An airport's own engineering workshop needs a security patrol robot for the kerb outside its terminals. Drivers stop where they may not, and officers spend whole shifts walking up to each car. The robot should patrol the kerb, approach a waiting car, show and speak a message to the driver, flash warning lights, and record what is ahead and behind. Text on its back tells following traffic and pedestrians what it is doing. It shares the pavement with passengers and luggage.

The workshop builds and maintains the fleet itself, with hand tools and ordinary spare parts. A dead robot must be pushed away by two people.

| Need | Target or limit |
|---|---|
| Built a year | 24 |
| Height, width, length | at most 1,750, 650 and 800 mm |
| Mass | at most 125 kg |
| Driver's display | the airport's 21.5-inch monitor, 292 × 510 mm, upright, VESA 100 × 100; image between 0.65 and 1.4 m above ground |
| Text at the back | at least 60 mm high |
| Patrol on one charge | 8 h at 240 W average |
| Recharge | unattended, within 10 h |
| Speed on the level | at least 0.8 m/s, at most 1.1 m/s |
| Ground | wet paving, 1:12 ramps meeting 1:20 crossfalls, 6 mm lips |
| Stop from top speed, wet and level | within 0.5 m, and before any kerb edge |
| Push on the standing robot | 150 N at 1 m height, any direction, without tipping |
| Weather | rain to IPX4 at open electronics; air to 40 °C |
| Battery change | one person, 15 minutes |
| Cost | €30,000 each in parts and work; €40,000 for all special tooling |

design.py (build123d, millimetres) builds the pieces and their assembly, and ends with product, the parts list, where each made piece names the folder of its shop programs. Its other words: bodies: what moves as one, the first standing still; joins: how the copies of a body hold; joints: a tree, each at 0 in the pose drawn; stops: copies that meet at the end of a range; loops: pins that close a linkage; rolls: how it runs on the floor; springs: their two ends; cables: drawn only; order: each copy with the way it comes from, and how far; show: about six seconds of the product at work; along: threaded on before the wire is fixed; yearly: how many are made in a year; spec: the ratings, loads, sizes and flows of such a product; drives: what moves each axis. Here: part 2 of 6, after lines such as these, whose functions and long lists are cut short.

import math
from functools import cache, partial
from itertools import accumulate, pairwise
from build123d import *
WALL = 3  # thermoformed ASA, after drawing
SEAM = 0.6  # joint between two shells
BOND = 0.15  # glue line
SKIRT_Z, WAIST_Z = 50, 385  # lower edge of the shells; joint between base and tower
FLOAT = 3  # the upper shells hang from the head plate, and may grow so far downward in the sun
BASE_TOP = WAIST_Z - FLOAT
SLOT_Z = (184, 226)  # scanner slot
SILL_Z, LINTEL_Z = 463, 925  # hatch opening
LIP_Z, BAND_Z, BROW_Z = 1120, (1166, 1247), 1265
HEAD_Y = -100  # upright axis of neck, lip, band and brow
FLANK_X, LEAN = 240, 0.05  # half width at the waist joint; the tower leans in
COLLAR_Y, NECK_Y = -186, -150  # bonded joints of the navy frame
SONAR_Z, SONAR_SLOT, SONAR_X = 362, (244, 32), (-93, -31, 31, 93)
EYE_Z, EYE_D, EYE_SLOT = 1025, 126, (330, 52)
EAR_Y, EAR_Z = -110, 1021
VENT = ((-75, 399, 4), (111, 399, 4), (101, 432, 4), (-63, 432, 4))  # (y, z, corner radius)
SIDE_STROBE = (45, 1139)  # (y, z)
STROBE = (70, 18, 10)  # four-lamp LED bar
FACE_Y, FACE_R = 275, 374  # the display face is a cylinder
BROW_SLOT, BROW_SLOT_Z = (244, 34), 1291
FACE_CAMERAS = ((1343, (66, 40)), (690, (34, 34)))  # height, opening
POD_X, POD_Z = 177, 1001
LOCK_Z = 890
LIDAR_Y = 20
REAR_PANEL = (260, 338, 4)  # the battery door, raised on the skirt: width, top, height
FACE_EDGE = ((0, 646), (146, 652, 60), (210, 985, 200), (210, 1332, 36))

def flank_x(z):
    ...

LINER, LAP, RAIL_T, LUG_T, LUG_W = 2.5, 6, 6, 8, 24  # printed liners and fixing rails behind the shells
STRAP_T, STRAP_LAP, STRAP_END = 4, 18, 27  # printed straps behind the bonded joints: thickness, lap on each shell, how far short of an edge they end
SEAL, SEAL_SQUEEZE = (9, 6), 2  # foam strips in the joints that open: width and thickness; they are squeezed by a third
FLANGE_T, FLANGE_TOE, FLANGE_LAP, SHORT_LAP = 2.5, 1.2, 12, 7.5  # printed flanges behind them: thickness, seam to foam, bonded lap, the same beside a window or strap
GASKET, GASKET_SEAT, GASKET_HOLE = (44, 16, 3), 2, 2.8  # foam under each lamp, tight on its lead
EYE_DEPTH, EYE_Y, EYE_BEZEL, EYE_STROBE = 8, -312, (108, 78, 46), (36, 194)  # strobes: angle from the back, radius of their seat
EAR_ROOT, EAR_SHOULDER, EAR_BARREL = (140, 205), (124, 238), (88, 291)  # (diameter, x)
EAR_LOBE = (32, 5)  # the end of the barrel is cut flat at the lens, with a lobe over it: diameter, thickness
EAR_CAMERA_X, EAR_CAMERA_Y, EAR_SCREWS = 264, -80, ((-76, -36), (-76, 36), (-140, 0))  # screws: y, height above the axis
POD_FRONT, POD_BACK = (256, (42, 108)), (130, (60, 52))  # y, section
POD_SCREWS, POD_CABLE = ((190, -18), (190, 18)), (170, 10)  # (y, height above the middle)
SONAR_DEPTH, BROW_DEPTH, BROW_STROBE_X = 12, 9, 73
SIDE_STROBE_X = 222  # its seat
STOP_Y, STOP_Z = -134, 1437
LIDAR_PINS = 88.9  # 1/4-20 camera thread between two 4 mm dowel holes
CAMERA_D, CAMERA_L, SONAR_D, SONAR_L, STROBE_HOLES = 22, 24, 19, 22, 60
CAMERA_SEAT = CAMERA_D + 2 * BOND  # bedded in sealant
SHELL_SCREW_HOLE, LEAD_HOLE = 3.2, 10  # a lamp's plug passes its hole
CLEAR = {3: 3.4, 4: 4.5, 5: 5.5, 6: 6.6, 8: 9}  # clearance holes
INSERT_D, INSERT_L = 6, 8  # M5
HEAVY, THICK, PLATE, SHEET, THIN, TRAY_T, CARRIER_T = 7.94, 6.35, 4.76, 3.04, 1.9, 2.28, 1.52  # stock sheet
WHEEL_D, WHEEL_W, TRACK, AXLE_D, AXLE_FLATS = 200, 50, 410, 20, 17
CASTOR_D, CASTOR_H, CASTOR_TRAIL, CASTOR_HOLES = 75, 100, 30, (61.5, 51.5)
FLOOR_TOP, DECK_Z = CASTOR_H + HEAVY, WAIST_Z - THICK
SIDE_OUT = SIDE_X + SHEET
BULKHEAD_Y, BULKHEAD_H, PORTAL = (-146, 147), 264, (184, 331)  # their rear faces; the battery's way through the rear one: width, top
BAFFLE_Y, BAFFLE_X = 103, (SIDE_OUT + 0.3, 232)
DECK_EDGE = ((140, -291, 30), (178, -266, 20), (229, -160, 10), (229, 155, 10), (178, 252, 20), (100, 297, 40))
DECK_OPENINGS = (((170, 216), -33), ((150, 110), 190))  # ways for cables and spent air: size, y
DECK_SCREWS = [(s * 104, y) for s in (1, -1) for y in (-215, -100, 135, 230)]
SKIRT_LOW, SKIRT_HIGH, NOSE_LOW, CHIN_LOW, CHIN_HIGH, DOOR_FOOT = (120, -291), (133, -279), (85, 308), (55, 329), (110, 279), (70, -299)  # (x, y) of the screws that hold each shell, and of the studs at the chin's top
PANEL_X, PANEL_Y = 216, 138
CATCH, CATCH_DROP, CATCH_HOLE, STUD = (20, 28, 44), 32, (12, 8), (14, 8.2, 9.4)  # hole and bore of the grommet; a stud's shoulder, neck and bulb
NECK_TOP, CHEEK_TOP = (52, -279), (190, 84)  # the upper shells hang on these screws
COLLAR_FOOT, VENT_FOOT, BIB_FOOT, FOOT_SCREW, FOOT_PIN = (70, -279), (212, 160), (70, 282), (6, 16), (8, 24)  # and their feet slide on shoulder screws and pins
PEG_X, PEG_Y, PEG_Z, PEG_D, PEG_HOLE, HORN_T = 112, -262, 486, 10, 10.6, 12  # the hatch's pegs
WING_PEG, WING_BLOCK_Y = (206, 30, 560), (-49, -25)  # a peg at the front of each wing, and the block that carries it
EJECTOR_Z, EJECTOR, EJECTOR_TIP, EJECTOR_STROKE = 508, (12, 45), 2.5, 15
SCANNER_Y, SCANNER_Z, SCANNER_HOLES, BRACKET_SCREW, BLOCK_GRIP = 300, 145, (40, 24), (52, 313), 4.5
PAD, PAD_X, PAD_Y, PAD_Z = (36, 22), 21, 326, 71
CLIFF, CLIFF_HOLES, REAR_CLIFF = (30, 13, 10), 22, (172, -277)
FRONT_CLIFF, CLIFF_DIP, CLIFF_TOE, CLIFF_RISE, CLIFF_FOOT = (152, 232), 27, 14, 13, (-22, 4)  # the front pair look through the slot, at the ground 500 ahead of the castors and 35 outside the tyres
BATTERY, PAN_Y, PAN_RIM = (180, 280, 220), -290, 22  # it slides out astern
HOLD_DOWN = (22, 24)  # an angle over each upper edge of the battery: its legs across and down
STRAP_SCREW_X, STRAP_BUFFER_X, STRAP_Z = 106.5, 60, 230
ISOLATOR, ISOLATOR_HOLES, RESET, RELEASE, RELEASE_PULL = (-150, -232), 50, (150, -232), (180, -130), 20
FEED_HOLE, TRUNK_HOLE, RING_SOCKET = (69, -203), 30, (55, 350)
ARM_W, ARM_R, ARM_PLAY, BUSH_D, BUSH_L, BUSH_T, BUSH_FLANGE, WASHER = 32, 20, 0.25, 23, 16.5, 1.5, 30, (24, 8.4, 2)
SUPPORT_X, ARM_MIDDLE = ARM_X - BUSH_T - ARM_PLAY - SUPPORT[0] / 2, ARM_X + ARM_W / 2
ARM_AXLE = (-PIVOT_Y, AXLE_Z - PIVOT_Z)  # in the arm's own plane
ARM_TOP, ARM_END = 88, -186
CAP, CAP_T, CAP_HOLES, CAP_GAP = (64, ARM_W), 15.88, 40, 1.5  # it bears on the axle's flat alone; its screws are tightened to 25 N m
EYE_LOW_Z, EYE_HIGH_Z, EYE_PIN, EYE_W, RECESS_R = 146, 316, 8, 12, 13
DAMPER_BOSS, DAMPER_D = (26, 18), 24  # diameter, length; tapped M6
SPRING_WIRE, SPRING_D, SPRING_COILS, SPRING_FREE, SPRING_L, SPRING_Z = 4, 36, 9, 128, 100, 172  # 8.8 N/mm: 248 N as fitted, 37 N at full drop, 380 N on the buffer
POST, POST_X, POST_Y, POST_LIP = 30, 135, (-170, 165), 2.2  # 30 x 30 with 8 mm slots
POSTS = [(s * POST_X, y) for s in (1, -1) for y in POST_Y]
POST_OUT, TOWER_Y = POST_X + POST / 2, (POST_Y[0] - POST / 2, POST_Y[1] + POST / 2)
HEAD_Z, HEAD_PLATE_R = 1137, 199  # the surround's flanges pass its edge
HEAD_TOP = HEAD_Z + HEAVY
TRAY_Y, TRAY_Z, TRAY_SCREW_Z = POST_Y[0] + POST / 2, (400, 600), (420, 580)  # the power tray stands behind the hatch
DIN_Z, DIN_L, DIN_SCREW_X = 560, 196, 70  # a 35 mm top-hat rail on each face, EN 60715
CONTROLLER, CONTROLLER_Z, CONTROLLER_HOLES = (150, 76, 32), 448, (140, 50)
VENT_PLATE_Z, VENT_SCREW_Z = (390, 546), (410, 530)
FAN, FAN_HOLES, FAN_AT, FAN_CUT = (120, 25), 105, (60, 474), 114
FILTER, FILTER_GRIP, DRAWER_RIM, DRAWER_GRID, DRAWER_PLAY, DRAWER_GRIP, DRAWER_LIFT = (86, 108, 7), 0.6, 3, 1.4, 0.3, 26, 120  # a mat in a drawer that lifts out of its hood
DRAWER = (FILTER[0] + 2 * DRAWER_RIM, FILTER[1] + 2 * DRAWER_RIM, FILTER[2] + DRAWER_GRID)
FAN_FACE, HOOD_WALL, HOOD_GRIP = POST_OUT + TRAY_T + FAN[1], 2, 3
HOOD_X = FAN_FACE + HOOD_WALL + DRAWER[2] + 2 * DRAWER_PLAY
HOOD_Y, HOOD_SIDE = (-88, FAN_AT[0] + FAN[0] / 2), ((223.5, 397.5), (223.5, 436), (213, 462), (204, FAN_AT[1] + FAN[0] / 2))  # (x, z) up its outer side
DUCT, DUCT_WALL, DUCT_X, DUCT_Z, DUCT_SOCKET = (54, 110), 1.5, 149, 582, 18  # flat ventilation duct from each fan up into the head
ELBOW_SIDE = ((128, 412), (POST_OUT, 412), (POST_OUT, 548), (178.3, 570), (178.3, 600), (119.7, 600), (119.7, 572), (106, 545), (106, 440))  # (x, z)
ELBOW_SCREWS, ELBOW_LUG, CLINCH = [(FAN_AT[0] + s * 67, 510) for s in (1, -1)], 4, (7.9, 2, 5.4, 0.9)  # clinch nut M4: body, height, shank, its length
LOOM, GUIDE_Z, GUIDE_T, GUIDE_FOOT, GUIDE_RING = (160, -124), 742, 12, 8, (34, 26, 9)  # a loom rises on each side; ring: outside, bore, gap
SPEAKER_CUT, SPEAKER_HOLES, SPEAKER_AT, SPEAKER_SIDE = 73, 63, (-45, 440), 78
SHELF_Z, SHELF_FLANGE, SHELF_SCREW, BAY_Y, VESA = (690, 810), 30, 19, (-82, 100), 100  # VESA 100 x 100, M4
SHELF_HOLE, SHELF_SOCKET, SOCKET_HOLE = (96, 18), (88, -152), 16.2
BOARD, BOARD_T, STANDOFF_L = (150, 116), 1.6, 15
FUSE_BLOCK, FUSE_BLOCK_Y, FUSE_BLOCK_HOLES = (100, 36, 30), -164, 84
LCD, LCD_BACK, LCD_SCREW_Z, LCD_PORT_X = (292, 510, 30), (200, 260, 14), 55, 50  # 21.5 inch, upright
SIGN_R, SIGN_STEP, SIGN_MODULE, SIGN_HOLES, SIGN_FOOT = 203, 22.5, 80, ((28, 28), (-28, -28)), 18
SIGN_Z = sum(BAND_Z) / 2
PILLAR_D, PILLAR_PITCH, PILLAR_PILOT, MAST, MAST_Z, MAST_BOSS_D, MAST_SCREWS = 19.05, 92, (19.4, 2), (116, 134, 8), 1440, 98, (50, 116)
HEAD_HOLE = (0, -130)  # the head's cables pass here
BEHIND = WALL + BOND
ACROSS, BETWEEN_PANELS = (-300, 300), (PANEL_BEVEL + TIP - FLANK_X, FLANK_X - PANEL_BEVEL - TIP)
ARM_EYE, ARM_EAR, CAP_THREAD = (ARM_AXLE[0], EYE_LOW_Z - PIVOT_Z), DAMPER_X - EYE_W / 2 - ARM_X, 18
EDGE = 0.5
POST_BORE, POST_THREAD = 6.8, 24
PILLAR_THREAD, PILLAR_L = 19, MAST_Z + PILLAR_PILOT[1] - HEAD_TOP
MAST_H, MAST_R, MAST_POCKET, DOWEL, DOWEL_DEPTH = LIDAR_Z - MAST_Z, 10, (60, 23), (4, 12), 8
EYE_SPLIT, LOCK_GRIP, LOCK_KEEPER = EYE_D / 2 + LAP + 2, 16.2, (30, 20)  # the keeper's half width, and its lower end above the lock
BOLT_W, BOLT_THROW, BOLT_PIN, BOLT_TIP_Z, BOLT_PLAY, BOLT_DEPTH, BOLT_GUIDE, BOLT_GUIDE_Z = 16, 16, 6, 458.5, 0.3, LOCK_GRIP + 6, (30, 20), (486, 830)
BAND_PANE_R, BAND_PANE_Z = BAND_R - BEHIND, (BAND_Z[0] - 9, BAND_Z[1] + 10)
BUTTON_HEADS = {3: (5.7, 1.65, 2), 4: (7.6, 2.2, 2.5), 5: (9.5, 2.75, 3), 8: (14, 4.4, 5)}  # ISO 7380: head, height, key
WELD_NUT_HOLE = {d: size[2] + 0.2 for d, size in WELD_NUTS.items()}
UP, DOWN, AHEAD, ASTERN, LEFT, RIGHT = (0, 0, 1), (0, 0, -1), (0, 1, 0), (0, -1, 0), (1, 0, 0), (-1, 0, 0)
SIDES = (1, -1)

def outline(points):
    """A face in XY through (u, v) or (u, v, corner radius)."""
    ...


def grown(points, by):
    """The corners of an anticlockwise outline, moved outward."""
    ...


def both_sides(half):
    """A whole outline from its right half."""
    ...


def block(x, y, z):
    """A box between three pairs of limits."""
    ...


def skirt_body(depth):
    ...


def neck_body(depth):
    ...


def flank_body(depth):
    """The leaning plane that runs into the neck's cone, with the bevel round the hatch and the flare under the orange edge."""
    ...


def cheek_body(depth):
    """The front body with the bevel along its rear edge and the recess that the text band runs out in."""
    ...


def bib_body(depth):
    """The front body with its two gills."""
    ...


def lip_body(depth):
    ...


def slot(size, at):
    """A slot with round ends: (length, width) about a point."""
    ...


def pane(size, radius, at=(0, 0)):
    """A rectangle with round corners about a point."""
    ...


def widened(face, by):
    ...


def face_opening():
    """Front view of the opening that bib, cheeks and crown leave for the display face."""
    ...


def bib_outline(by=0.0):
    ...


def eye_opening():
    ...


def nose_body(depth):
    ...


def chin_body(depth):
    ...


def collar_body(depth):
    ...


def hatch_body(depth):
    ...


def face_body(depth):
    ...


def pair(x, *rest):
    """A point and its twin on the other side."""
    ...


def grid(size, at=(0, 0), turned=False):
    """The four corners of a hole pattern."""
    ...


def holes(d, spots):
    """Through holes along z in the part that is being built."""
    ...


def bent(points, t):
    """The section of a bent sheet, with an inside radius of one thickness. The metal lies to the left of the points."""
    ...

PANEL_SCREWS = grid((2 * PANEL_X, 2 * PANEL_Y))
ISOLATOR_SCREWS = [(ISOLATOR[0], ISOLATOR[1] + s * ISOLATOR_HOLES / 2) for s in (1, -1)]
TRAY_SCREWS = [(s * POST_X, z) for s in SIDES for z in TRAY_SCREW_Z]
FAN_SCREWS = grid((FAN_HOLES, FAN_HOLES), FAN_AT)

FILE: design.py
def make_slot_baffle():
    """Shuts the end of the scanner slot, so that no hand reaches the wheel."""
    with BuildPart() as baffle:
        extrude(pane((BAFFLE_X[1] - BAFFLE_X[0], SLOT_Z[1] - SLOT_Z[0]), 0), THIN)
    return baffle.part


def make_bump_bracket():
    with BuildPart() as bracket:
        extrude(outline(((SIDE_OUT - ARM_MIDDLE, -16), (16, -16, 8), (16, 16, 8), (SIDE_OUT - ARM_MIDDLE, 16))), THICK)
        holes(6, [(0, 0)])
    return bracket.part


def make_battery_pan():
    """A channel that guides the battery from the door to its stop."""
    half, front = BATTERY[0] / 2 + 2 + THIN, BULKHEAD_Y[1] - 2
    with BuildPart() as pan:
        extrude(Plane.XZ.offset(-front) * bent(((-half, PAN_RIM), (-half, 0), (half, 0), (half, PAN_RIM)), THIN), front - PAN_Y, ASTERN)
        extrude(Plane.YZ * outline(((PAN_Y, PAN_RIM - 10), (PAN_Y + 50, PAN_RIM), (PAN_Y, PAN_RIM))), half, both=True, mode=Mode.SUBTRACT)
        holes(16, grid((120, 340), (0, (PAN_Y + front) / 2)))  # for plug welds
    return pan.part


def make_battery_hold_down():
    """Welded between the bulkheads, flush with the portal; the battery slides in under it. It is drawn on the left, and turned half round for the right."""
    (across, down), x, z = HOLD_DOWN, PORTAL[0] / 2, PORTAL[1]
    with BuildPart() as angle:
        extrude(Plane.XZ * bent(((x - across, z), (x, z), (x, z - down)), THIN), (BULKHEAD_Y[1] - BULKHEAD_Y[0] - SHEET) / 2, both=True)
    return angle.part


def make_scanner_bracket():
    x, top = BRACKET_SCREW[0] + 13, SCANNER_Z - FLOOR_TOP - SHEET
    with BuildPart() as bracket:
        extrude(Plane.XZ * bent(((-x, 0), (-33, 0), (-33, top), (33, top), (33, 0), (x, 0)), SHEET), 23, both=True)
        holes(WELD_NUT_HOLE[5], pair(BRACKET_SCREW[0], BRACKET_SCREW[1] - SCANNER_Y))
        holes(CLEAR[3], grid(SCANNER_HOLES))
    return bracket.part


def make_power_tray():
    """Its own y is the height above the ground."""
    with BuildPart() as tray:
        extrude(pane((2 * POST_OUT - 4, TRAY_Z[1] - TRAY_Z[0]), 6, (0, sum(TRAY_Z) / 2)), TRAY_T)
        holes(CLEAR[5], TRAY_SCREWS)
        holes(CLEAR[4], [*pair(DIN_SCREW_X, DIN_Z), *grid(CONTROLLER_HOLES, (0, CONTROLLER_Z))])
    return tray.part


def make_battery_strap():
    with BuildPart() as strap:
        extrude(pane((2 * STRAP_SCREW_X + 16, 30), 6), THICK)
        holes(CLEAR[6], pair(STRAP_SCREW_X, 0))
        holes(6, pair(STRAP_BUFFER_X, 0))
    return strap.part


def make_charging_pad():
    with BuildPart() as pad:
        extrude(pane(PAD, 3), PLATE)
        with Locations((0, 0, PLATE)):
            CounterSinkHole(CLEAR[5] / 2, 5.6, counter_sink_angle=90)
    return pad.part


# ---------------------------------------------------------------- running gear
@cache
def arm_outline():
    """About the pivot: it rises from under the floor to a tower round the axle, whose end meets the buffer."""
    u, v = ARM_AXLE
    pad = v - AXLE_FLATS / 2 + CAP_GAP
    return outline(((ARM_R, -ARM_R, ARM_R - 1), (ARM_R, ARM_R, ARM_R - 1), (-30, ARM_R, 20), (u + 30, ARM_TOP, 10), (ARM_END, ARM_TOP, 2), (ARM_END, ARM_TOP - 18, 10), (u - 36, pad, 5), (u + 38, pad, 10),
                    (-14, -ARM_R, 20)))


@cache
def make_left_swing_arm():
    u, v = ARM_AXLE
    with BuildPart() as arm:
        extrude(arm_outline(), ARM_W)
        holes(BUSH_D, [(0, 0)])
        chamfer([e for e in arm.edges().filter_by(GeomType.CIRCLE) if abs(e.radius - BUSH_D / 2) < 0.01], 0.5)
        holes(6, [ARM_EYE])
        with BuildSketch(Plane.XY.offset(ARM_EAR)), Locations((u, ARM_EYE[1] + RECESS_R)):  # room for the damper's eye
            SlotCenterToCenter(2 * RECESS_R, 2 * RECESS_R, rotation=90)
        extrude(amount=ARM_W, mode=Mode.SUBTRACT)
        add(block((u - AXLE_D / 2 - 0.1, u + AXLE_D / 2 + 0.1), (v - AXLE_D, v + AXLE_FLATS / 2), (0, ARM_W)), mode=Mode.SUBTRACT)
        with Locations(Plane((u, v - AXLE_FLATS / 2 + CAP_GAP, ARM_W / 2), (1, 0, 0), (0, -1, 0))), GridLocations(CAP_HOLES, 0, 2, 1):
            Hole(4, CAP_THREAD)
            Hole(3.4, CAP_THREAD + 4)
    return arm.part


def make_right_swing_arm():
    return mirror(make_left_swing_arm(), Plane.XY)


def make_axle_cap():
    with BuildPart() as cap:
        extrude(pane(CAP, 4), CAP_T)
        holes(CLEAR[8], pair(CAP_HOLES / 2, 0))
    return cap.part


def turned(points):
    """Adds a body turned about z, from (radius, z) or (radius, z, corner radius)."""
    revolve(Plane.XZ * outline(points), Axis.Z)


def ring_section(outer, bore, length):
    """A ring with its four edges chamfered."""
    r, b = outer / 2, bore / 2
    return ((b + EDGE, 0), (r - EDGE, 0), (r, EDGE), (r, length - EDGE), (r - EDGE, length), (b + EDGE, length), (b, length - EDGE), (b, EDGE))


def make_damper_boss():
    """Welded to the side wall. Its bore has no chamfer, as the eye's shoulder screw seats there."""
    with BuildPart() as boss:
        turned(((3, 0), *ring_section(DAMPER_BOSS[0], 6, DAMPER_BOSS[1])[1:5], (3, DAMPER_BOSS[1])))
    return boss.part


def make_wheel_spring():
    return tube(SPRING_D, SPRING_D - 2 * SPRING_WIRE, 0, SPRING_L)


# ---------------------------------------------------------------- tower
def make_deck():
    """Foot of the tower and lid of the base."""
    with BuildPart() as deck:
        extrude(outline(both_sides(DECK_EDGE)).cut(*(pane(size, 12, (0, y)) for size, y in DECK_OPENINGS)), THICK)
        holes(CLEAR[8], POSTS)
        holes(CLEAR[6], DECK_SCREWS)
        holes(5, [spot for at in (COLLAR_FOOT, BIB_FOOT, VENT_FOOT) for spot in pair(*at)])
        holes(TRUNK_HOLE, pair(*FEED_HOLE))
        holes(CLEAR[5], ISOLATOR_SCREWS)
        holes(16, [ISOLATOR])
        holes(19.2, [RESET])
        holes(12.2, pair(*RELEASE))
        with Locations(*[(x, y, THICK) for x, y in (*pair(*SKIRT_HIGH), *pair(*CHIN_HIGH), *PANEL_SCREWS)]):
            CounterSinkHole(CLEAR[5] / 2, 5.6, counter_sink_angle=90)
    return deck.part


def post_outline():
    h = POST / 2
    half = ((h, 4.1), (h - POST_LIP, 4.1), (h - POST_LIP, 8.25), (h - 5, 8.25), (h - 9, 4.25))
    side = [(h - 1, 1 - h), (h, 2 - h), *((x, -y) for x, y in half), *half[::-1], (h, h - 2)][1:]
    return [(x * c - y * s, x * s + y * c) for c, s in ((1, 0), (0, 1), (-1, 0), (0, -1)) for x, y in side]


def make_post():
    length = HEAD_Z - WAIST_Z
    with BuildPart() as post:
        extrude(outline(post_outline()) - slot((POST_BORE, POST_BORE), (0, 0)), length)
        with Locations((0, 0, 0), (0, 0, length)):
            Cylinder(4, 2 * POST_THREAD, mode=Mode.SUBTRACT)
    return post.part


def make_vent_plate():
    """Braces the foot of the tower, and carries a fan and a speaker. Drawn in y and z."""
    with BuildPart() as plate:
        extrude(pane((TOWER_Y[1] - TOWER_Y[0], VENT_PLATE_Z[1] - VENT_PLATE_Z[0]), 6, (sum(TOWER_Y) / 2, sum(VENT_PLATE_Z) / 2)), TRAY_T)
        holes(CLEAR[5], [(y, z) for y in POST_Y for z in VENT_SCREW_Z])
        holes(FAN_CUT, [FAN_AT])
        holes(CLINCH[2], [*ELBOW_SCREWS, *FAN_SCREWS])
        holes(SPEAKER_CUT, [SPEAKER_AT])
        holes(CLEAR[4], grid((SPEAKER_HOLES, SPEAKER_HOLES), SPEAKER_AT))
    return plate.part


def make_shelf():
    """Its top lies at z = 0."""
    x = POST_X - POST / 2
    with BuildPart() as shelf:
        extrude(Plane.XZ.offset(-TOWER_Y[1]) * bent(((x, -SHELF_FLANGE), (x, 0), (-x, 0), (-x, -SHELF_FLANGE)), TRAY_T), TOWER_Y[1] - TOWER_Y[0], (0, -1, 0))
        for y in BAY_Y:
            holes(CLEAR[4], grid((VESA, VESA), (0, y)))
            holes(70, [(0, y)])
        holes(CLEAR[4], pair(FUSE_BLOCK_HOLES / 2, FUSE_BLOCK_Y))
        holes(TRUNK_HOLE, pair(*SHELF_HOLE))
        holes(SOCKET_HOLE, pair(*SHELF_SOCKET))
        with Locations(*[Location((0, y, -SHELF_SCREW), (0, 90, 0)) for y in POST_Y]):
            Cylinder(CLEAR[5] / 2, 2 * POST_X, mode=Mode.SUBTRACT)
    return shelf.part


def make_display_plate():
    with BuildPart() as plate:
        extrude(pane((2 * POST_OUT, 150), 8), SHEET)
        holes(CLEAR[5], grid((2 * POST_X, 2 * LCD_SCREW_Z)))
        holes(CLEAR[4], grid((VESA, VESA)))
        holes(70, [(0, 0)])
    return plate.part


def sign_facets():
    """Where the thirteen modules sit on the carrier: z points outward and y up."""
    pitch = 2 * SIGN_R * math.tan(math.radians(SIGN_STEP / 2))
    ring = [Pos(0, HEAD_Y, SIGN_Z) * Rot(0, 0, k * SIGN_STEP) * Plane.XZ.offset(SIGN_R).location for k in range(-4, 5)]
    return [*(ring[0] * Pos(-k * pitch, 0) for k in (2, 1)), *ring, *(ring[-1] * Pos(k * pitch, 0) for k in (1, 2))]


SIGN_FEET = [tuple((facet * Pos(0, 0, -SIGN_FOOT)).position)[:2] for facet in sign_facets()[1::5]]
PILLARS = grid((PILLAR_PITCH, PILLAR_PITCH), (0, LIDAR_Y))


def make_head_plate():
    with BuildPart() as plate:
        with BuildSketch():
            add(outline(both_sides(((HEAD_PLATE_R, HEAD_Y), (HEAD_PLATE_R, 100, 10), (POST_OUT + 2, TOWER_Y[1], 8)))))
            with Locations((0, HEAD_Y)):
                Circle(HEAD_PLATE_R)
            for s in SIDES:
                add([pane((90, 120), 25, (s * 125, -70)), pane([side + 1 for side in DUCT], 3, (s * DUCT_X, FAN_AT[0]))], mode=Mode.SUBTRACT)
            add(pane((150, 60), 25, (0, -215)), mode=Mode.SUBTRACT)
            add(pane((150, 56), 25, (0, 125)), mode=Mode.SUBTRACT)
        extrude(amount=HEAVY)
        holes(CLEAR[8], POSTS)
        holes(CLEAR[6], PILLARS)
        holes(CLEAR[5], pair(*NECK_TOP))
        holes(5, [*SIGN_FEET, *pair(*CHEEK_TOP)])
        holes(TRUNK_HOLE, [HEAD_HOLE])
    return plate.part


def make_sign_carrier():
    facets, half = sign_facets(), SIGN_R * math.tan(math.radians(SIGN_STEP / 2))
    corners = [(facets[0] * Pos(-half, 0)).position, *((f * Pos(half, 0)).position for f in facets[2:-3]), (facets[-1] * Pos(half, 0)).position]
    low, foot = -SIGN_MODULE / 2 - 6, HEAD_TOP - SIGN_Z
    with BuildPart() as carrier:
        extrude(Plane.XY.offset(SIGN_Z + low) * bent([(p.X, p.Y) for p in corners], CARRIER_T), SIGN_MODULE + 8, (0, 0, 1))
        for facet in facets[1::5]:
            extrude(facet * Plane.ZY.location * bent(((-SIGN_FOOT - 10, foot), (0, foot), (0, low)), CARRIER_T), 15, both=True)
        holes(CLEAR[5], [(x, y, HEAD_TOP) for x, y in SIGN_FEET])
        for facet in facets:
            with Locations(facet):
                Cylinder(12, 10, mode=Mode.SUBTRACT)
                with Locations(*SIGN_HOLES):
                    Cylinder(CLEAR[3] / 2, 10, mode=Mode.SUBTRACT)
    return carrier.part


def make_pillar():
    with BuildPart() as pillar:
        extrude(slot((PILLAR_D, PILLAR_D), (0, 0)), PILLAR_L)
        with Locations((0, 0, 0), (0, 0, PILLAR_L)):
            Cylinder(3, 2 * PILLAR_THREAD, mode=Mode.SUBTRACT)
            Cylinder(2.5, 2 * PILLAR_THREAD + 8, mode=Mode.SUBTRACT)
    return pillar.part


def make_mast_plate():
    """Carries the lidar on a boss that rises through the pedestal. The pillars find four chamfered seats in its underside."""
    with BuildPart() as plate:
        extrude(pane(MAST[:2], MAST_R), MAST[2])
        extrude(slot((MAST_BOSS_D, MAST_BOSS_D), (0, 0)), MAST_H)
        chamfer(plate.edges().group_by(Axis.Z)[-1], EDGE)
        extrude(slot((MAST_POCKET[0], MAST_POCKET[0]), (0, 0)), MAST_POCKET[1], mode=Mode.SUBTRACT)
        holes(CLEAR[6], [(0, 0), *grid((PILLAR_PITCH, PILLAR_PITCH))])
        with GridLocations(PILLAR_PITCH, PILLAR_PITCH, 2, 2):
            Cylinder(PILLAR_PILOT[0] / 2, 2 * PILLAR_PILOT[1], mode=Mode.SUBTRACT)
            Cone(PILLAR_PILOT[0] / 2 + 2 * EDGE, PILLAR_PILOT[0] / 2, 2 * EDGE, mode=Mode.SUBTRACT)
        holes(CLEAR[5], grid(MAST_SCREWS))
        with Locations(*pair(LIDAR_PINS / 2, 0, MAST_H)):
            Hole(DOWEL[0] / 2, DOWEL_DEPTH)
            Hole(DOWEL[0] / 2 - 0.1, DOWEL_DEPTH + 1.5)
    return plate.part


def make_interface_board():
    with BuildPart() as board:
        extrude(pane(BOARD, 3), BOARD_T)
        holes(4.3, grid((VESA, VESA)))
    return board.part


# ---------------------------------------------------------------- fittings of the skin: sintered nylon, painted, bonded behind the shells
def facing(point, way, across=None):
    """A place whose z points that way."""
    return Plane(origin=point, x_dir=across, z_dir=way).location


def on_skin(body, point, way):
    """Where a line from inside leaves a body; z is the normal there, and x is level."""
    spot, normal = max(body.find_intersection_points(Axis(point, way)), key=lambda hit: hit[0].dot(Vector(way)))
    return facing(spot, normal, Vector(UP).cross(normal))


def flipped(place):
    """The same seat on the other side of the robot."""
    plane, over = Plane(place), lambda v: Vector(-v.X, v.Y, v.Z)
    return facing(over(plane.origin), over(plane.z_dir), -over(plane.x_dir))


def rod(place, d, start, end):
    """A cylinder along the z of a place."""
    return Solid.make_cylinder(d / 2, end - start, Plane(place).offset(start))


def bar(place, size, radius, start, end):
    """A pad with round corners along the z of a place."""
    return Solid.extrude(Plane(place).offset(start) * pane(size, radius), Plane(place).z_dir * (end - start))


def through(face, y):
    """An outline in x and z, drawn out between two values of y."""
    return Solid.extrude(Plane.XZ.offset(-y[0]) * face, (0, y[1] - y[0], 0))


def strobe_seat(place):
    """Cuts the pocket, the gasket's seat, the two pilot holes and the lead's hole for a lamp bar."""
    add([bar(place, (STROBE[0] + 1, STROBE[1] + 1), 9.4, 0, 25), bar(place, (GASKET[0] + 1, GASKET[1] + 1), 3, -GASKET_SEAT, 1)], mode=Mode.SUBTRACT)
    add([rod(place, LEAD_HOLE, -20, 1), *(rod(place * Pos(x, 0), 1.7, -9, 1) for x, _ in pair(STROBE_HOLES / 2, 0))], mode=Mode.SUBTRACT)


def strobe_pad(place, top):
    return bar(place, (STROBE[0] + 7, STROBE[1] + 7), 8, -7, top)


def insert_holes(spots, z):
    with Locations(*[(x, y, z) for x, y in spots]):
        Cylinder(INSERT_D / 2, 2 * INSERT_L + 10, mode=Mode.SUBTRACT)


def lugs(spot, z, reach):
    """Two fixing lugs that run from y = reach, beyond a shell's wall, to just past their screws."""
    return [block((x - LUG_W / 2, x + LUG_W / 2), sorted((reach, y - math.copysign(10, reach - y))), z) for x, y in pair(*spot)]


def rail(body, half, y, z, more):
    """Adds a strip that follows the inside of a shell, with whatever stands on it."""
    add(block((-half, half), y, z).cut(body(BEHIND + RAIL_T)).fuse(*more))
    add(body(BEHIND), mode=Mode.INTERSECT)


@cache
def make_left_door_jamb():
    """Holds one side of the skirt to the floor, and laps behind the door's edge."""
    edge = REAR_PANEL[0] / 2
    with BuildPart() as part:
        add(block((edge - 12, edge + 22), (-400, -280), (FLOOR_TOP, 308)).cut(skirt_body(BEHIND + RAIL_T)))
        add(lugs(SKIRT_LOW, (FLOOR_TOP, FLOOR_TOP + 16), -400)[0])
        add(skirt_body(BEHIND), mode=Mode.INTERSECT)
        insert_holes([SKIRT_LOW], FLOOR_TOP)
    return part.part


def make_right_door_jamb():
    return mirror(make_left_door_jamb(), Plane.YZ)


def make_door_rail():
    """Its lugs are screwed up against the floor."""
    with BuildPart() as part:
        rail(skirt_body, 100, (-400, -280), (CASTOR_H - 28, CASTOR_H), lugs(DOOR_FOOT, (CASTOR_H - LUG_T, CASTOR_H), -400))
        holes(CLEAR[5], [(x, y, CASTOR_H) for x, y in pair(*DOOR_FOOT)])
    return part.part


def make_door_tongue():
    """Hooks behind the sonar tray as the door is lifted into place."""
    y, z = -313.5, SONAR_Z - SONAR_SLOT[1] / 2 + 1
    with BuildPart() as part:
        rail(skirt_body, 60, (-400, -280), (300, 326), [block((-15, 15), (-400, y + 5), (314, 326))])
        extrude(Plane.YZ * outline(((y, 326), (y + 5, 326), (y + 5, z), (y + 2, z), (y, z - 3))), 15, both=True)
    return part.part

def make_nose_rail():
    with BuildPart() as part:
        rail(nose_body, 140, (280, 400), (FLOOR_TOP, FLOOR_TOP + 40), lugs(NOSE_LOW, (FLOOR_TOP, FLOOR_TOP + 16), 400))
        insert_holes(pair(*NOSE_LOW), FLOOR_TOP)
    return part.part


CATCH_SEAT = facing((WALL - CATCH[0] / 2, 0, -CATCH_DROP), LEFT, AHEAD)
CATCHES = [*(Pos(x, y, DECK_Z) * Rot(0, 0, 0 if x > 0 else 180) for x, y in PANEL_SCREWS), *(Pos(x, y, DECK_Z) * Rot(0, 0, 90) for x, y in pair(*CHIN_HIGH))]


def make_cover_catch():
    """Hangs under z = 0 about its screw, and stays there. Its grommet faces +x."""
    with BuildPart() as part:
        extrude(pane(CATCH[:2], 2), CATCH[2], DOWN)
        insert_holes([(0, 0)], 0)
        add([rod(CATCH_SEAT, CATCH_HOLE[0], -WALL, 0), rod(CATCH_SEAT, CATCH_HOLE[0] + 8, 0, CATCH[0])], mode=Mode.SUBTRACT)
    return part.part


def stud(place, reach):
    """Its shoulder lies on the grommet at a place, and its bulb behind it."""
    (shoulder, neck, bulb), back = (d / 2 for d in STUD), -WALL - 2
    with BuildPart(mode=Mode.PRIVATE) as pin:
        turned(((0, back - 9), (neck - 1.5, back - 9), (bulb, back - 2.5), (bulb, back - 1), (neck, back), (neck, 2), (shoulder, 2), (shoulder, reach), (0, reach)))
    return place * pin.part


def make_panel_stud():
    """Along z from its grommet, with its glued face outward."""
    face = FLANK_X - BEHIND - PANEL_X - CATCH_SEAT.position.X
    with BuildPart() as part:
        add([stud(Pos(), face), bar(Pos(), (44, 30), 4, face - 4, face)])
    return part.part


def make_chin_rail():
    with BuildPart() as part:
        rail(chin_body, 140, (260, 400), (DECK_Z - 45, DECK_Z), [stud(catch * CATCH_SEAT, 80) for catch in CATCHES[4:]])
    return part.part


def make_chin_foot():
    """Stands on the roof of the scanner slot; a key reaches its screws through the slot."""
    z = SLOT_Z[1] + THIN
    with BuildPart() as part:
        rail(chin_body, 110, (300, 400), (z, z + 30), lugs(CHIN_LOW, (z, z + 16), 400))
        insert_holes(pair(*CHIN_LOW), z)
    return part.part


def make_panel_block():
    """Stands on z = 0 about its screw, with its glued face toward +x."""
    face = FLANK_X - BEHIND - PANEL_X
    with BuildPart() as part:
        extrude(outline(((-10, -LUG_W / 2, 4), (face, -22), (face, 22), (-10, LUG_W / 2, 4))), 18)
        insert_holes([(0, 0)], 0)
    return part.part


FOOT_Z = (WAIST_Z + FLOAT, WAIST_Z + FLOAT + LUG_T)


def make_bib_rail():
    """Its lugs come down over two pins in the deck."""
    with BuildPart() as part:
        rail(bib_body, 125, (260, 400), (FOOT_Z[0], WAIST_Z + 36), lugs(BIB_FOOT, FOOT_Z, 400))
        with Locations(*[Location((x, y, FOOT_Z[0]), (180, 0, 0)) for x, y in pair(*BIB_FOOT)]):
            CounterSinkHole(FOOT_PIN[0] / 2 + 0.4, FOOT_PIN[0] / 2 + 2.4, LUG_T, 90)
    return part.part


PEGS = [facing(spot, AHEAD) for spot in pair(PEG_X, PEG_Y, PEG_Z)]
EJECTORS = [facing(spot, ASTERN) for spot in pair(PEG_X, PEG_Y - HORN_T, EJECTOR_Z)]


def peg(place, start, end):
    """A plain peg with a cone for a tip."""
    with BuildPart(mode=Mode.PRIVATE) as pin:
        turned(((0, start), (PEG_D / 2, start), (PEG_D / 2, end - 6), (PEG_D / 2 - 2.5, end), (0, end)))
    return place * pin.part


def peg_hole(place, depth):
    """Cuts a hole that ends at a place, with a lead-in at its mouth."""
    add([rod(place, PEG_HOLE, -depth, 1), Solid.make_cone(PEG_HOLE / 2 + 1, PEG_HOLE / 2, 1, Plane(place).offset(-depth))], mode=Mode.SUBTRACT)


def make_collar_rail():
    """Guides the foot of the navy frame. Two horns take the hatch's pegs and carry its ejectors."""
    horns = [block((x - 14, x + 14), (PEG_Y - HORN_T, PEG_Y), (FOOT_Z[0], EJECTOR_Z + 13)) for x in (PEG_X, -PEG_X)]
    with BuildPart() as part:
        rail(collar_body, PEG_X + 14, (-400, -260), (FOOT_Z[0], WAIST_Z + 40), [*lugs(COLLAR_FOOT, FOOT_Z, -400), *lugs((PEG_X, PEG_Y - HORN_T), (FOOT_Z[0], WAIST_Z + 40), -400)])
        add(horns)
        holes(FOOT_SCREW[0] + 1, [(x, y, WAIST_Z) for x, y in pair(*COLLAR_FOOT)])
        for place in PEGS:
            peg_hole(place, HORN_T)
        add([rod(place, EJECTOR[0] + 2 * BOND, -HORN_T, 1) for place in EJECTORS], mode=Mode.SUBTRACT)
    return part.part


def bolt_guide(z):
    """A block on the hatch's centre line, with a slot for the bolt."""
    place = lock_seat() * Pos(0, z - LOCK_Z)
    way = bar(place, (BOLT_W + 2 * BOLT_PLAY, 2 * BOLT_GUIDE[1]), 0, -BOLT_DEPTH - SHEET - BOLT_PLAY / 2, BOLT_PLAY - BOLT_DEPTH)
    return bar(place, BOLT_GUIDE, 3, -BOLT_DEPTH - SHEET - 5, 0).cut(way)


def make_hatch_rail():
    """Two pegs carry the foot of the hatch and stop on their shoulders. The ejectors press on the pads above them, and the bolt runs between."""
    with BuildPart() as part:
        rail(hatch_body, 135, (-400, -260), (PEG_Z - 11, EJECTOR_Z + 10),
             [*(rod(place, 16, -60, -HORN_T - 0.1) for place in PEGS), *(rod(place, 16, EJECTOR_TIP, 60) for place in EJECTORS), bolt_guide(BOLT_GUIDE_Z[0])])
        add([peg(place, -HORN_T - 1, 18) for place in PEGS])
    return part.part


def make_bolt_guide():
    with BuildPart() as part:
        add(bolt_guide(BOLT_GUIDE_Z[1]) & hatch_body(BEHIND))
    return part.part


def make_sill_bolt():
    """Drawn thrown, about the lock's axis. The cam's pin runs in the slot across its head."""
    half, tip, (low, high) = BOLT_W / 2, BOLT_TIP_Z - LOCK_Z, (-BOLT_THROW - BOLT_W / 2, -BOLT_THROW + BOLT_W / 2)
    with BuildPart() as bolt:
        with BuildSketch():
            add(outline(((-half, tip, 3), (half, tip, 3), (half, low, 6), (BOLT_THROW + half, low, 6), (BOLT_THROW + half, high, 6), (-half, high, 6))))
            with Locations((BOLT_THROW / 2, -BOLT_THROW)):
                SlotCenterToCenter(BOLT_THROW, BOLT_PIN + BOLT_PLAY, mode=Mode.SUBTRACT)
        extrude(amount=SHEET)
    return bolt.part


@cache
def make_left_wing_peg():
    """Ties the front of the hatch's wing to the flank, so that a locked hatch can be neither sprung nor tilted out."""
    x, y, z = WING_PEG
    with BuildPart() as part:
        add([block((x - 9, 300), WING_BLOCK_Y, (z - 10, z + 10)), block((x + 12, 300), (WING_BLOCK_Y[0] - 20, WING_BLOCK_Y[1]), (z - 18, z + 18))])
        add(hatch_body(BEHIND), mode=Mode.INTERSECT)
        add(peg(facing(WING_PEG, AHEAD), WING_BLOCK_Y[1] - y - 1, 12))
    return part.part


def make_right_wing_peg():
    return mirror(make_left_wing_peg(), Plane.YZ)


@cache
def make_left_wing_socket():
    x, y, z = WING_PEG
    with BuildPart() as part:
        add(block((x - 10, 300), (y - 18, y), (z - 11, z + 11)) & flank_body(BEHIND + 1))  # clear of the bevel's ridge
        add(block((x + 14, 300), (y - 4, y + 32), (z - 18, z + 18)) & flank_body(BEHIND))
        peg_hole(facing(WING_PEG, AHEAD), 18)
    return part.part


def make_right_wing_socket():
    return mirror(make_left_wing_socket(), Plane.YZ)


def strap(zone, side, body, other, t=STRAP_T):
    """A strap behind a bonded joint: what lies in side follows one shell, and the rest the other. It lines the two up, and carries the joint in shear."""
    with BuildPart() as part:
        add([(half & skin(BEHIND)).cut(skin(BEHIND + t)) for half, skin in ((zone & side, body), (zone.cut(side), other))])
    return part.part


def upright_strap(y, z, body, other, t=STRAP_T):
    """For a joint that lies in one plane across the robot, on the left."""
    return strap(block((150, 300), (y - STRAP_LAP, y + STRAP_LAP), z), block(ACROSS, (-400, y - SEAM / 2), (0, 1500)), body, other, t)


def front_strap(ends, opening, body, other):
    """For a joint that is cut from the front; it runs between two points (x, z)."""
    a, b = (on_skin(body(WALL), (x, 100, z), AHEAD).position for x, z in ends)
    return strap(rod(facing(a, b - a), 2 * STRAP_LAP, 0, (b - a).length), through(opening, (0, 400)), body, other)


@cache
def make_left_collar_strap():
    return upright_strap(COLLAR_Y, (FOOT_Z[0], SILL_Z - STRAP_END), collar_body, flank_body)


@cache
def make_left_neck_strap():
    with BuildPart() as part:
        add(upright_strap(NECK_Y, (LINTEL_Z + STRAP_END, LIP_Z - STRAP_END - 8), neck_body, flank_body))
        add(rod(ear_screws()[2], 9, -10, 1), mode=Mode.SUBTRACT)
    return part.part


@cache
def make_left_lip_strap():
    return upright_strap(HEAD_Y, (LIP_Z + SHORT_LAP + 2.5, BAND_PANE_Z[0] - 1), lip_body, cheek_body, STRAP_T + 1)


@cache
def make_left_bib_strap():
    return front_strap(((191, 415), (206, 685)), bib_outline(SEAM / 2), bib_body, cheek_body)


@cache
def make_left_lower_face_strap():
    return front_strap(((162, 735), (204, 965)), widened(face_opening(), -SEAM / 2), face_body, cheek_body)


@cache
def make_left_upper_face_strap():
    return front_strap(((210, 1015), (210, 1245)), widened(face_opening(), -SEAM / 2), face_body, cheek_body)


def make_sill_strap():
    return strap(block((-100, 100), (200, 400), (FACE_EDGE[0][1] - STRAP_LAP, FACE_EDGE[0][1] + STRAP_LAP)), through(widened(face_opening(), -SEAM / 2), (0, 400)), face_body, bib_body)


def make_right_collar_strap():
    return mirror(make_left_collar_strap(), Plane.YZ)


def make_right_neck_strap():
    return mirror(make_left_neck_strap(), Plane.YZ)


def make_right_lip_strap():
    return mirror(make_left_lip_strap(), Plane.YZ)


def make_right_bib_strap():
    return mirror(make_left_bib_strap(), Plane.YZ)


def make_right_lower_face_strap():
    return mirror(make_left_lower_face_strap(), Plane.YZ)


def make_right_upper_face_strap():
    return mirror(make_left_upper_face_strap(), Plane.YZ)


def liner(body, opening, y, depth, pads=(), lap=LAP):
    """Adds a tray behind an opening in a shell, with its floor that far under the skin."""
    add(through(widened(opening, lap), y).cut(body(depth + LINER)).fuse(*pads) if pads else through(widened(opening, lap), y).cut(body(depth + LINER)))
    add(body(BEHIND), mode=Mode.INTERSECT)
    add(through(opening, y).cut(body(depth)), mode=Mode.SUBTRACT)


@cache
def sonar_seats():
    return [on_skin(skirt_body(SONAR_DEPTH), (x, 0, SONAR_Z), ASTERN) * Pos(0, 0, -0.5) for x in SONAR_X]


def make_sonar_tray():
    """The recess in the skirt; its lugs hang the skirt under the deck."""
    with BuildPart() as part:
        liner(skirt_body, slot(SONAR_SLOT, (0, SONAR_Z)), (-400, -270), SONAR_DEPTH, [*(rod(seat, SONAR_D + 7, -12, 2) for seat in sonar_seats()), *lugs(SKIRT_HIGH, (DECK_Z - 18, DECK_Z), -400)])
        add([block(ACROSS, (DECK_EDGE[0][1] - 2, 0), (DECK_Z, 500)), block(ACROSS, (-400, 0), (BASE_TOP - SEAM, 500))], mode=Mode.SUBTRACT)
        add([rod(seat, d, start, 3) for seat in sonar_seats() for d, start in ((SONAR_D, -13), (SONAR_D + 5.4, 0))], mode=Mode.SUBTRACT)
        insert_holes(pair(*SKIRT_HIGH), DECK_Z)
    return part.part


@cache
def make_left_vent():
    """Louvres behind the opening in the flank. A slotted lug on their frame guides the flank's foot."""
    low, high = VENT[0][1], VENT[2][1]
    x = flank_x(high) - BEHIND
    with BuildPart() as part:
        add(block((x - 10, FLANK_X), (VENT[0][0] - 12, VENT[1][0] + 12), (FOOT_Z[0], high + 6)))
        extrude(Plane.YZ.offset(200) * outline(VENT), 50, (1, 0, 0), mode=Mode.SUBTRACT)
        for k in range(5):
            z = low + 1 + k * (high - low) / 5
            extrude(Plane.XZ.offset(-VENT[1][0] - 5) * outline(((x - 1, z - 2), (x - 1, z), (x - 10, z + 7), (x - 10, z + 5))), VENT[1][0] - VENT[0][0] + 10, (0, -1, 0))
        add([block((x - 10, FLANK_X), (VENT[1][0], VENT_FOOT[1] + LUG_W / 2), FOOT_Z), block((VENT_FOOT[0] - 10, x), (VENT_FOOT[1] - LUG_W / 2, VENT_FOOT[1] + LUG_W / 2), FOOT_Z)])
        add(flank_body(BEHIND), mode=Mode.INTERSECT)
        with BuildSketch(Plane.XY.offset(FOOT_Z[0])), Locations(VENT_FOOT):
            SlotCenterToCenter(2 * FLOAT, FOOT_SCREW[0] + 0.6, rotation=90)
        extrude(amount=LUG_T, mode=Mode.SUBTRACT)
    return part.part


def make_right_vent():
    return mirror(make_left_vent(), Plane.YZ)


@cache
def make_left_fan_hood():
    """Covers the whole vent: it leads outside air to the filter, whose pocket is open at the top, and its snout lets the speaker's sound out."""
    side = ((HOOD_X, HOOD_SIDE[0][1]), *HOOD_SIDE, (HOOD_X, HOOD_SIDE[-1][1]))
    fan, seats = facing((FAN_FACE, *FAN_AT), LEFT, AHEAD), [facing((FAN_FACE, *at), LEFT) for at in FAN_SCREWS]
    def snout(by):
        reach = SPEAKER_SIDE / 2 + 4 - by
        return block((POST_OUT + TRAY_T + 0.3 - by, HOOD_X + 1 + by), (HOOD_Y[0] + by, SPEAKER_AT[0] + reach), (HOOD_SIDE[0][1] + by, SPEAKER_AT[1] + reach))
    with BuildPart() as part:
        add([through(outline(side), HOOD_Y), snout(0), bar(fan, (FAN[0], FAN[0]), 0, 0, HOOD_X - FAN_FACE)])
        add([through(outline(grown(side, -HOOD_WALL)), (HOOD_Y[0] + HOOD_WALL, HOOD_Y[1] - HOOD_WALL)), snout(HOOD_WALL)], mode=Mode.SUBTRACT)
        add([bar(fan * Pos(0, DRAWER[1] / 2), (DRAWER[0] + 2 * DRAWER_PLAY, 2 * DRAWER[1]), 0, HOOD_WALL, HOOD_X - FAN_FACE), bar(fan, FILTER[:2], 3, 0, HOOD_X + HOOD_WALL - FAN_FACE),
             block((HOOD_SIDE[0][0] - HOOD_WALL, 300), (VENT[0][0], VENT[1][0]), (HOOD_SIDE[0][1] + HOOD_WALL, VENT[2][1]))], mode=Mode.SUBTRACT)
        add([rod(seat, d, start, 60) for seat in seats for d, start in ((CLEAR[4], 0), (BUTTON_HEADS[4][0] + 0.8, HOOD_GRIP))], mode=Mode.SUBTRACT)
    return part.part


def make_right_fan_hood():
    return mirror(make_left_fan_hood(), Plane.YZ)


def make_filter_drawer():
    """A frame with a grid behind the mat and a grip on top. It serves both sides, and comes out through the hatch opening."""
    with BuildPart() as part:
        extrude(pane((DRAWER[0], DRAWER[1] + DRAWER_GRIP), 3, (0, DRAWER_GRIP / 2)) - slot((70, 16), (0, (DRAWER[1] + DRAWER_GRIP) / 2 + 1)), DRAWER[2])
        add(bar(Pos(), FILTER[:2], 3, DRAWER_GRID, DRAWER[2]), mode=Mode.SUBTRACT)
        with GridLocations(FILTER[0] / 3, FILTER[1] / 4, 3, 4):
            Box(FILTER[0] / 3 - 2, FILTER[1] / 4 - 2, 2 * DRAWER_GRID, mode=Mode.SUBTRACT)
    return part.part


def make_fan_elbow():
    """Turns the fan's air up into the duct, and shuts the fan in. It is drawn on the left, and serves both sides."""
    y, duct = (FAN_AT[0] - FAN[0] / 2, FAN_AT[0] + FAN[0] / 2), Pos(DUCT_X, FAN_AT[0])
    with BuildPart() as part:
        add(through(outline(ELBOW_SIDE), y))
        add([block((POST_OUT - ELBOW_LUG, POST_OUT), (at - 8, at + 8), (z - 8, z + 8)) for at, z in ELBOW_SCREWS])
        add(through(outline(grown(ELBOW_SIDE, -HOOD_WALL)), (y[0] + HOOD_WALL, y[1] - HOOD_WALL)) & block(ACROSS, y, (0, DUCT_Z - 4)), mode=Mode.SUBTRACT)
        add([bar(facing((POST_OUT, *FAN_AT), LEFT), (FAN[0] - 2 * HOOD_WALL,) * 2, 0, -HOOD_WALL - 1, 1), bar(duct, [side - 2 * DUCT_WALL for side in DUCT], 2, DUCT_Z - 5, DUCT_Z),
             bar(duct, [side + 2 * BOND for side in DUCT], 3, DUCT_Z, DUCT_Z + DUCT_SOCKET + 1),
             *(rod(facing((POST_OUT, *at), LEFT), CLEAR[4], -ELBOW_LUG, 0) for at in ELBOW_SCREWS)], mode=Mode.SUBTRACT)
    return part.part


CLIFF_SEAT = Pos(0, 0, CLIFF_RISE) * Rot(-90 - CLIFF_DIP, 0, 0)


def make_cliff_mount():
    """Stands on the roof of the scanner slot, and aims a cliff sensor along y and downward."""
    (y, foot), half = CLIFF_FOOT, CLIFF[0] / 2
    with BuildPart() as part:
        add([block((-half, half), (y - 5, -5), (0, foot)), block((-half, half), (-13, -5), (0, CLIFF_RISE + 2)), bar(CLIFF_SEAT, CLIFF[:2], 0, -10, 0)])
        holes(CLEAR[3], pair(CLIFF_HOLES / 2, y))
        add([rod(CLIFF_SEAT * Pos(spot), 2.3, -8, 1) for spot in pair(CLIFF_HOLES / 2, 0)], mode=Mode.SUBTRACT)
    return part.part


def make_loom_guide():
    """Screwed to a rear post, whose face lies at z = 0. The loom is laid in through the gap and tied."""
    (outer, bore, gap), (u, v) = GUIDE_RING, (POST_X - LOOM[0], LOOM[1] - TRAY_Y)
    with BuildPart() as part:
        with BuildSketch(Plane.XZ):
            add(outline(((-POST / 2, 0), (POST / 2, 0), (POST / 2, GUIDE_FOOT, 3), (-7, GUIDE_FOOT, 2), (u + 10, v), (u, v - 10))))
            with Locations((u, v)):
                Circle(outer / 2)
                Circle(bore / 2, mode=Mode.SUBTRACT)
            add(pane((gap, outer / 2), 0, (u, v + outer / 2)), mode=Mode.SUBTRACT)
        extrude(amount=GUIDE_T / 2, both=True)
        add(rod(Pos(), CLEAR[5], 0, GUIDE_FOOT), mode=Mode.SUBTRACT)
    return part.part


EYE_LENS = facing((0, EYE_Y + 8, EYE_Z), ASTERN, LEFT)
EYE_STROBES = [Pos(0, HEAD_Y, EYE_Z) * Rot(0, 0, s * EYE_STROBE[0]) * Plane.XZ.offset(EYE_STROBE[1]).location for s in (1, -1)]


@cache
def lock_seat():
    return on_skin(hatch_body(0), (0, -100, LOCK_Z), ASTERN)


def make_eye():
    """The round recess with its stepped bezel. Two posts hang the neck under the head plate, and a tongue backs the hatch's seal and takes the lock's cam on two ramps."""
    foot, top, dish = (d / 2 for d in EYE_BEZEL)
    with BuildPart() as part:
        liner(neck_body, eye_opening(), (-400, -200), EYE_DEPTH, [*lugs(NECK_TOP, (EYE_Z + 35, EYE_Z + 72), -400), block((-LOCK_KEEPER[0], LOCK_KEEPER[0]), (-400, EYE_Y + 26), (LINTEL_Z + 1, EYE_Z - foot + 3))])
        add(block((-EYE_SPLIT, EYE_SPLIT), (-400, 0), (900, 1100)), mode=Mode.INTERSECT)
        with BuildPart(mode=Mode.PRIVATE) as bezel:
            turned(((CAMERA_SEAT / 2, -14), (CAMERA_D / 2 + 4, -14), (CAMERA_D / 2 + 4, -4), (foot - 8, -4), (foot - 5, -16), (foot, -16), (foot - 2, -1, 3), (top + 3, 1), (top, 8, 3),
                    (dish, 8, 1), (CAMERA_D / 2 + 3, 0), (CAMERA_SEAT / 2, 0)))
        add([bar(Pos(x, y), (LUG_W, 20), 3, EYE_Z + 70, HEAD_Z) for x, y in pair(*NECK_TOP)])
        insert_holes(pair(*NECK_TOP), HEAD_Z)
        add(rod(EYE_LENS, 2 * foot - 7, -30, 20), mode=Mode.SUBTRACT)
        add(EYE_LENS * bezel.part)
        tongue = both_sides(((10, -LOCK_GRIP), (24, 2 - LOCK_GRIP), (LOCK_KEEPER[0], 2 - LOCK_GRIP), (LOCK_KEEPER[0], 0)))
        add(lock_seat() * through(outline(tongue), (LOCK_KEEPER[1], LINTEL_Z + 4 - LOCK_Z)) & hatch_body(WALL + SEAL[1] - SEAL_SQUEEZE))
    return part.part


@cache
def make_left_eye_tray():
    with BuildPart() as part:
        liner(neck_body, eye_opening(), (-400, -180), EYE_DEPTH, [strobe_pad(EYE_STROBES[0], 5)])
        add(block((EYE_SPLIT + BOND, 300), (-400, 0), (900, 1100)), mode=Mode.INTERSECT)
        strobe_seat(EYE_STROBES[0])
    return part.part


def make_right_eye_tray():
    return mirror(make_left_eye_tray(), Plane.YZ)


EAR_LENS = facing((EAR_CAMERA_X, EAR_CAMERA_Y, EAR_Z), AHEAD, RIGHT)


@cache
def ear_screws():
    """Under the heads, inside the left flank; z points outward."""
    return [on_skin(flank_body(WALL), (170, y, EAR_Z + up), LEFT) for y, up in EAR_SCREWS]


def screw_bosses(outer, hollow, seats):
    """Adds a hollow body with a boss and a pilot hole at each seat."""
    add(outer.cut(hollow.cut(*(rod(seat, 10, -5, 70) for seat in seats))))
    add([rod(seat, 2.3, 0, 15) for seat in seats], mode=Mode.SUBTRACT)


@cache
def make_left_ear():
    """A pod on the neck, with a scoop in its barrel for a camera that looks ahead."""
    (root, x0), (shoulder, x1), (barrel, x2) = ((d / 2, x) for d, x in (EAR_ROOT, EAR_SHOULDER, EAR_BARREL))
    place = facing((0, EAR_Y, EAR_Z), LEFT)
    with BuildPart(mode=Mode.PRIVATE) as outer:
        turned(((0, x0 - 25), (root, x0 - 25), (root, x0 + 8, 10), (shoulder, x1, 7), (barrel + 5, x1 + 1), (barrel - 2, x1 + 6, 4), (barrel - 2, x2 - 11), (barrel, x2 - 9), (barrel, x2, 3), (0, x2)))
    with BuildPart(mode=Mode.PRIVATE) as hollow:
        turned(((0, x0 - 30), (root - 4, x0 - 30), (root - 4, x0 + 8), (shoulder - 5, x1 - 4), (barrel - 6, x1 - 2), (barrel - 6, x2 - 4), (0, x2 - 4)))
    with BuildPart() as part:
        screw_bosses(place * outer.part, (place * hollow.part).cut(bar(EAR_LENS, (60, 60), 2, -14, 40)), ear_screws())
        add(flank_body(-BOND), mode=Mode.SUBTRACT)
        add(Solid.make_loft([Plane(EAR_LENS).offset(h) * pane(size, 10, (-size[0] / 2 + 17, 0)).outer_wire() for h, size in ((0, (60, 32)), (20, (60, 64)))]), mode=Mode.SUBTRACT)
        add([rod(EAR_LENS, CAMERA_SEAT, -30, 1), block((x2 - 11, x2), (EAR_CAMERA_Y, EAR_Y + barrel), (EAR_Z - barrel, EAR_Z + barrel))], mode=Mode.SUBTRACT)
        add(rod(facing((0, EAR_Y + barrel - EAR_LOBE[0] / 2, EAR_Z), LEFT), EAR_LOBE[0], x2 - EAR_LOBE[1], x2))
    return part.part


def make_right_ear():
    return mirror(make_left_ear(), Plane.YZ)


POD_LAMP = facing((POD_X, POD_FRONT[0] - 7, POD_Z), AHEAD, UP)


@cache
def pod_seats():
    """Inside the display face, on the left: two screws and the lamp's lead. z points outward."""
    return [on_skin(face_body(WALL), (100, y, POD_Z + up), LEFT) for y, up in (*POD_SCREWS, POD_CABLE)]


@cache
def make_left_lamp_pod():
    def horn(by, front):
        rings = ((POD_BACK[0] - by, POD_BACK[1]), (POD_FRONT[0] - 14, POD_FRONT[1]), (POD_FRONT[0], (POD_FRONT[1][0] - 4, POD_FRONT[1][1] - 8)))
        return Solid.make_loft([Plane.XZ.offset(-y) * pane((w - 2 * by, h - 2 * by), 12 - by, (POD_X, POD_Z)).outer_wire() for y, (w, h) in rings[:front]], True)
    with BuildPart() as part:
        screw_bosses(horn(0, 3), horn(3, 2), pod_seats()[:2])
        add(face_body(-BOND), mode=Mode.SUBTRACT)
        strobe_seat(POD_LAMP)
    return part.part


def make_right_lamp_pod():
    return mirror(make_left_lamp_pod(), Plane.YZ)


SIDE_LAMP = facing((SIDE_STROBE_X, *SIDE_STROBE), LEFT, AHEAD)


@cache
def make_left_strobe_holder():
    """Behind the cheek's lamp; its lug holds the orange surround to the head plate."""
    x, y = CHEEK_TOP
    with BuildPart() as part:
        add(bar(SIDE_LAMP, (STROBE[0] + 34, STROBE[1] + 12), 4, -8, 20))
        add(block((x - 10, SIDE_STROBE_X), (y - LUG_W / 2, y + LUG_W / 2), (HEAD_TOP, HEAD_TOP + LUG_T)))
        add(cheek_body(BEHIND), mode=Mode.INTERSECT)
        strobe_seat(SIDE_LAMP)
        holes(CLEAR[5], [(x, y, HEAD_TOP)])
    return part.part


def make_right_strobe_holder():
    return mirror(make_left_strobe_holder(), Plane.YZ)


BROW_STROBES = [Pos(0, FACE_Y - FACE_R, BROW_SLOT_Z) * Rot(0, 0, 180 - s * math.degrees(math.asin(BROW_STROBE_X / FACE_R))) * Plane.XZ.offset(FACE_R - BROW_DEPTH - 4).location for s in (1, -1)]
FACE_LENSES = [facing((0, FACE_Y - BROW_DEPTH - 1, z), AHEAD, RIGHT) for z, _ in FACE_CAMERAS]


def make_brow_tray():
    with BuildPart() as part:
        liner(face_body, slot(BROW_SLOT, (0, BROW_SLOT_Z)), (200, 400), BROW_DEPTH, [strobe_pad(seat, 3) for seat in BROW_STROBES], lap=5)
        for seat in BROW_STROBES:
            strobe_seat(seat)
    return part.part


def camera_cup(which):
    (z, size), lens = FACE_CAMERAS[which], FACE_LENSES[which]
    with BuildPart() as part:
        liner(face_body, slot(size, (0, z)), (200, 400), BROW_DEPTH, [rod(lens, CAMERA_D + 8, -14, 2)])
        add([rod(lens, CAMERA_SEAT, -20, 5), rod(lens, CAMERA_D + 4.4, 0, 5)], mode=Mode.SUBTRACT)
    return part.part


def make_upper_camera_cup():
    return camera_cup(0)


def make_lower_camera_cup():
    return camera_cup(1)


STOP_SEAT = facing((0, STOP_Y, STOP_Z), ASTERN, LEFT)
PEDESTAL_SCREWS = grid(MAST_SCREWS, (0, LIDAR_Y))
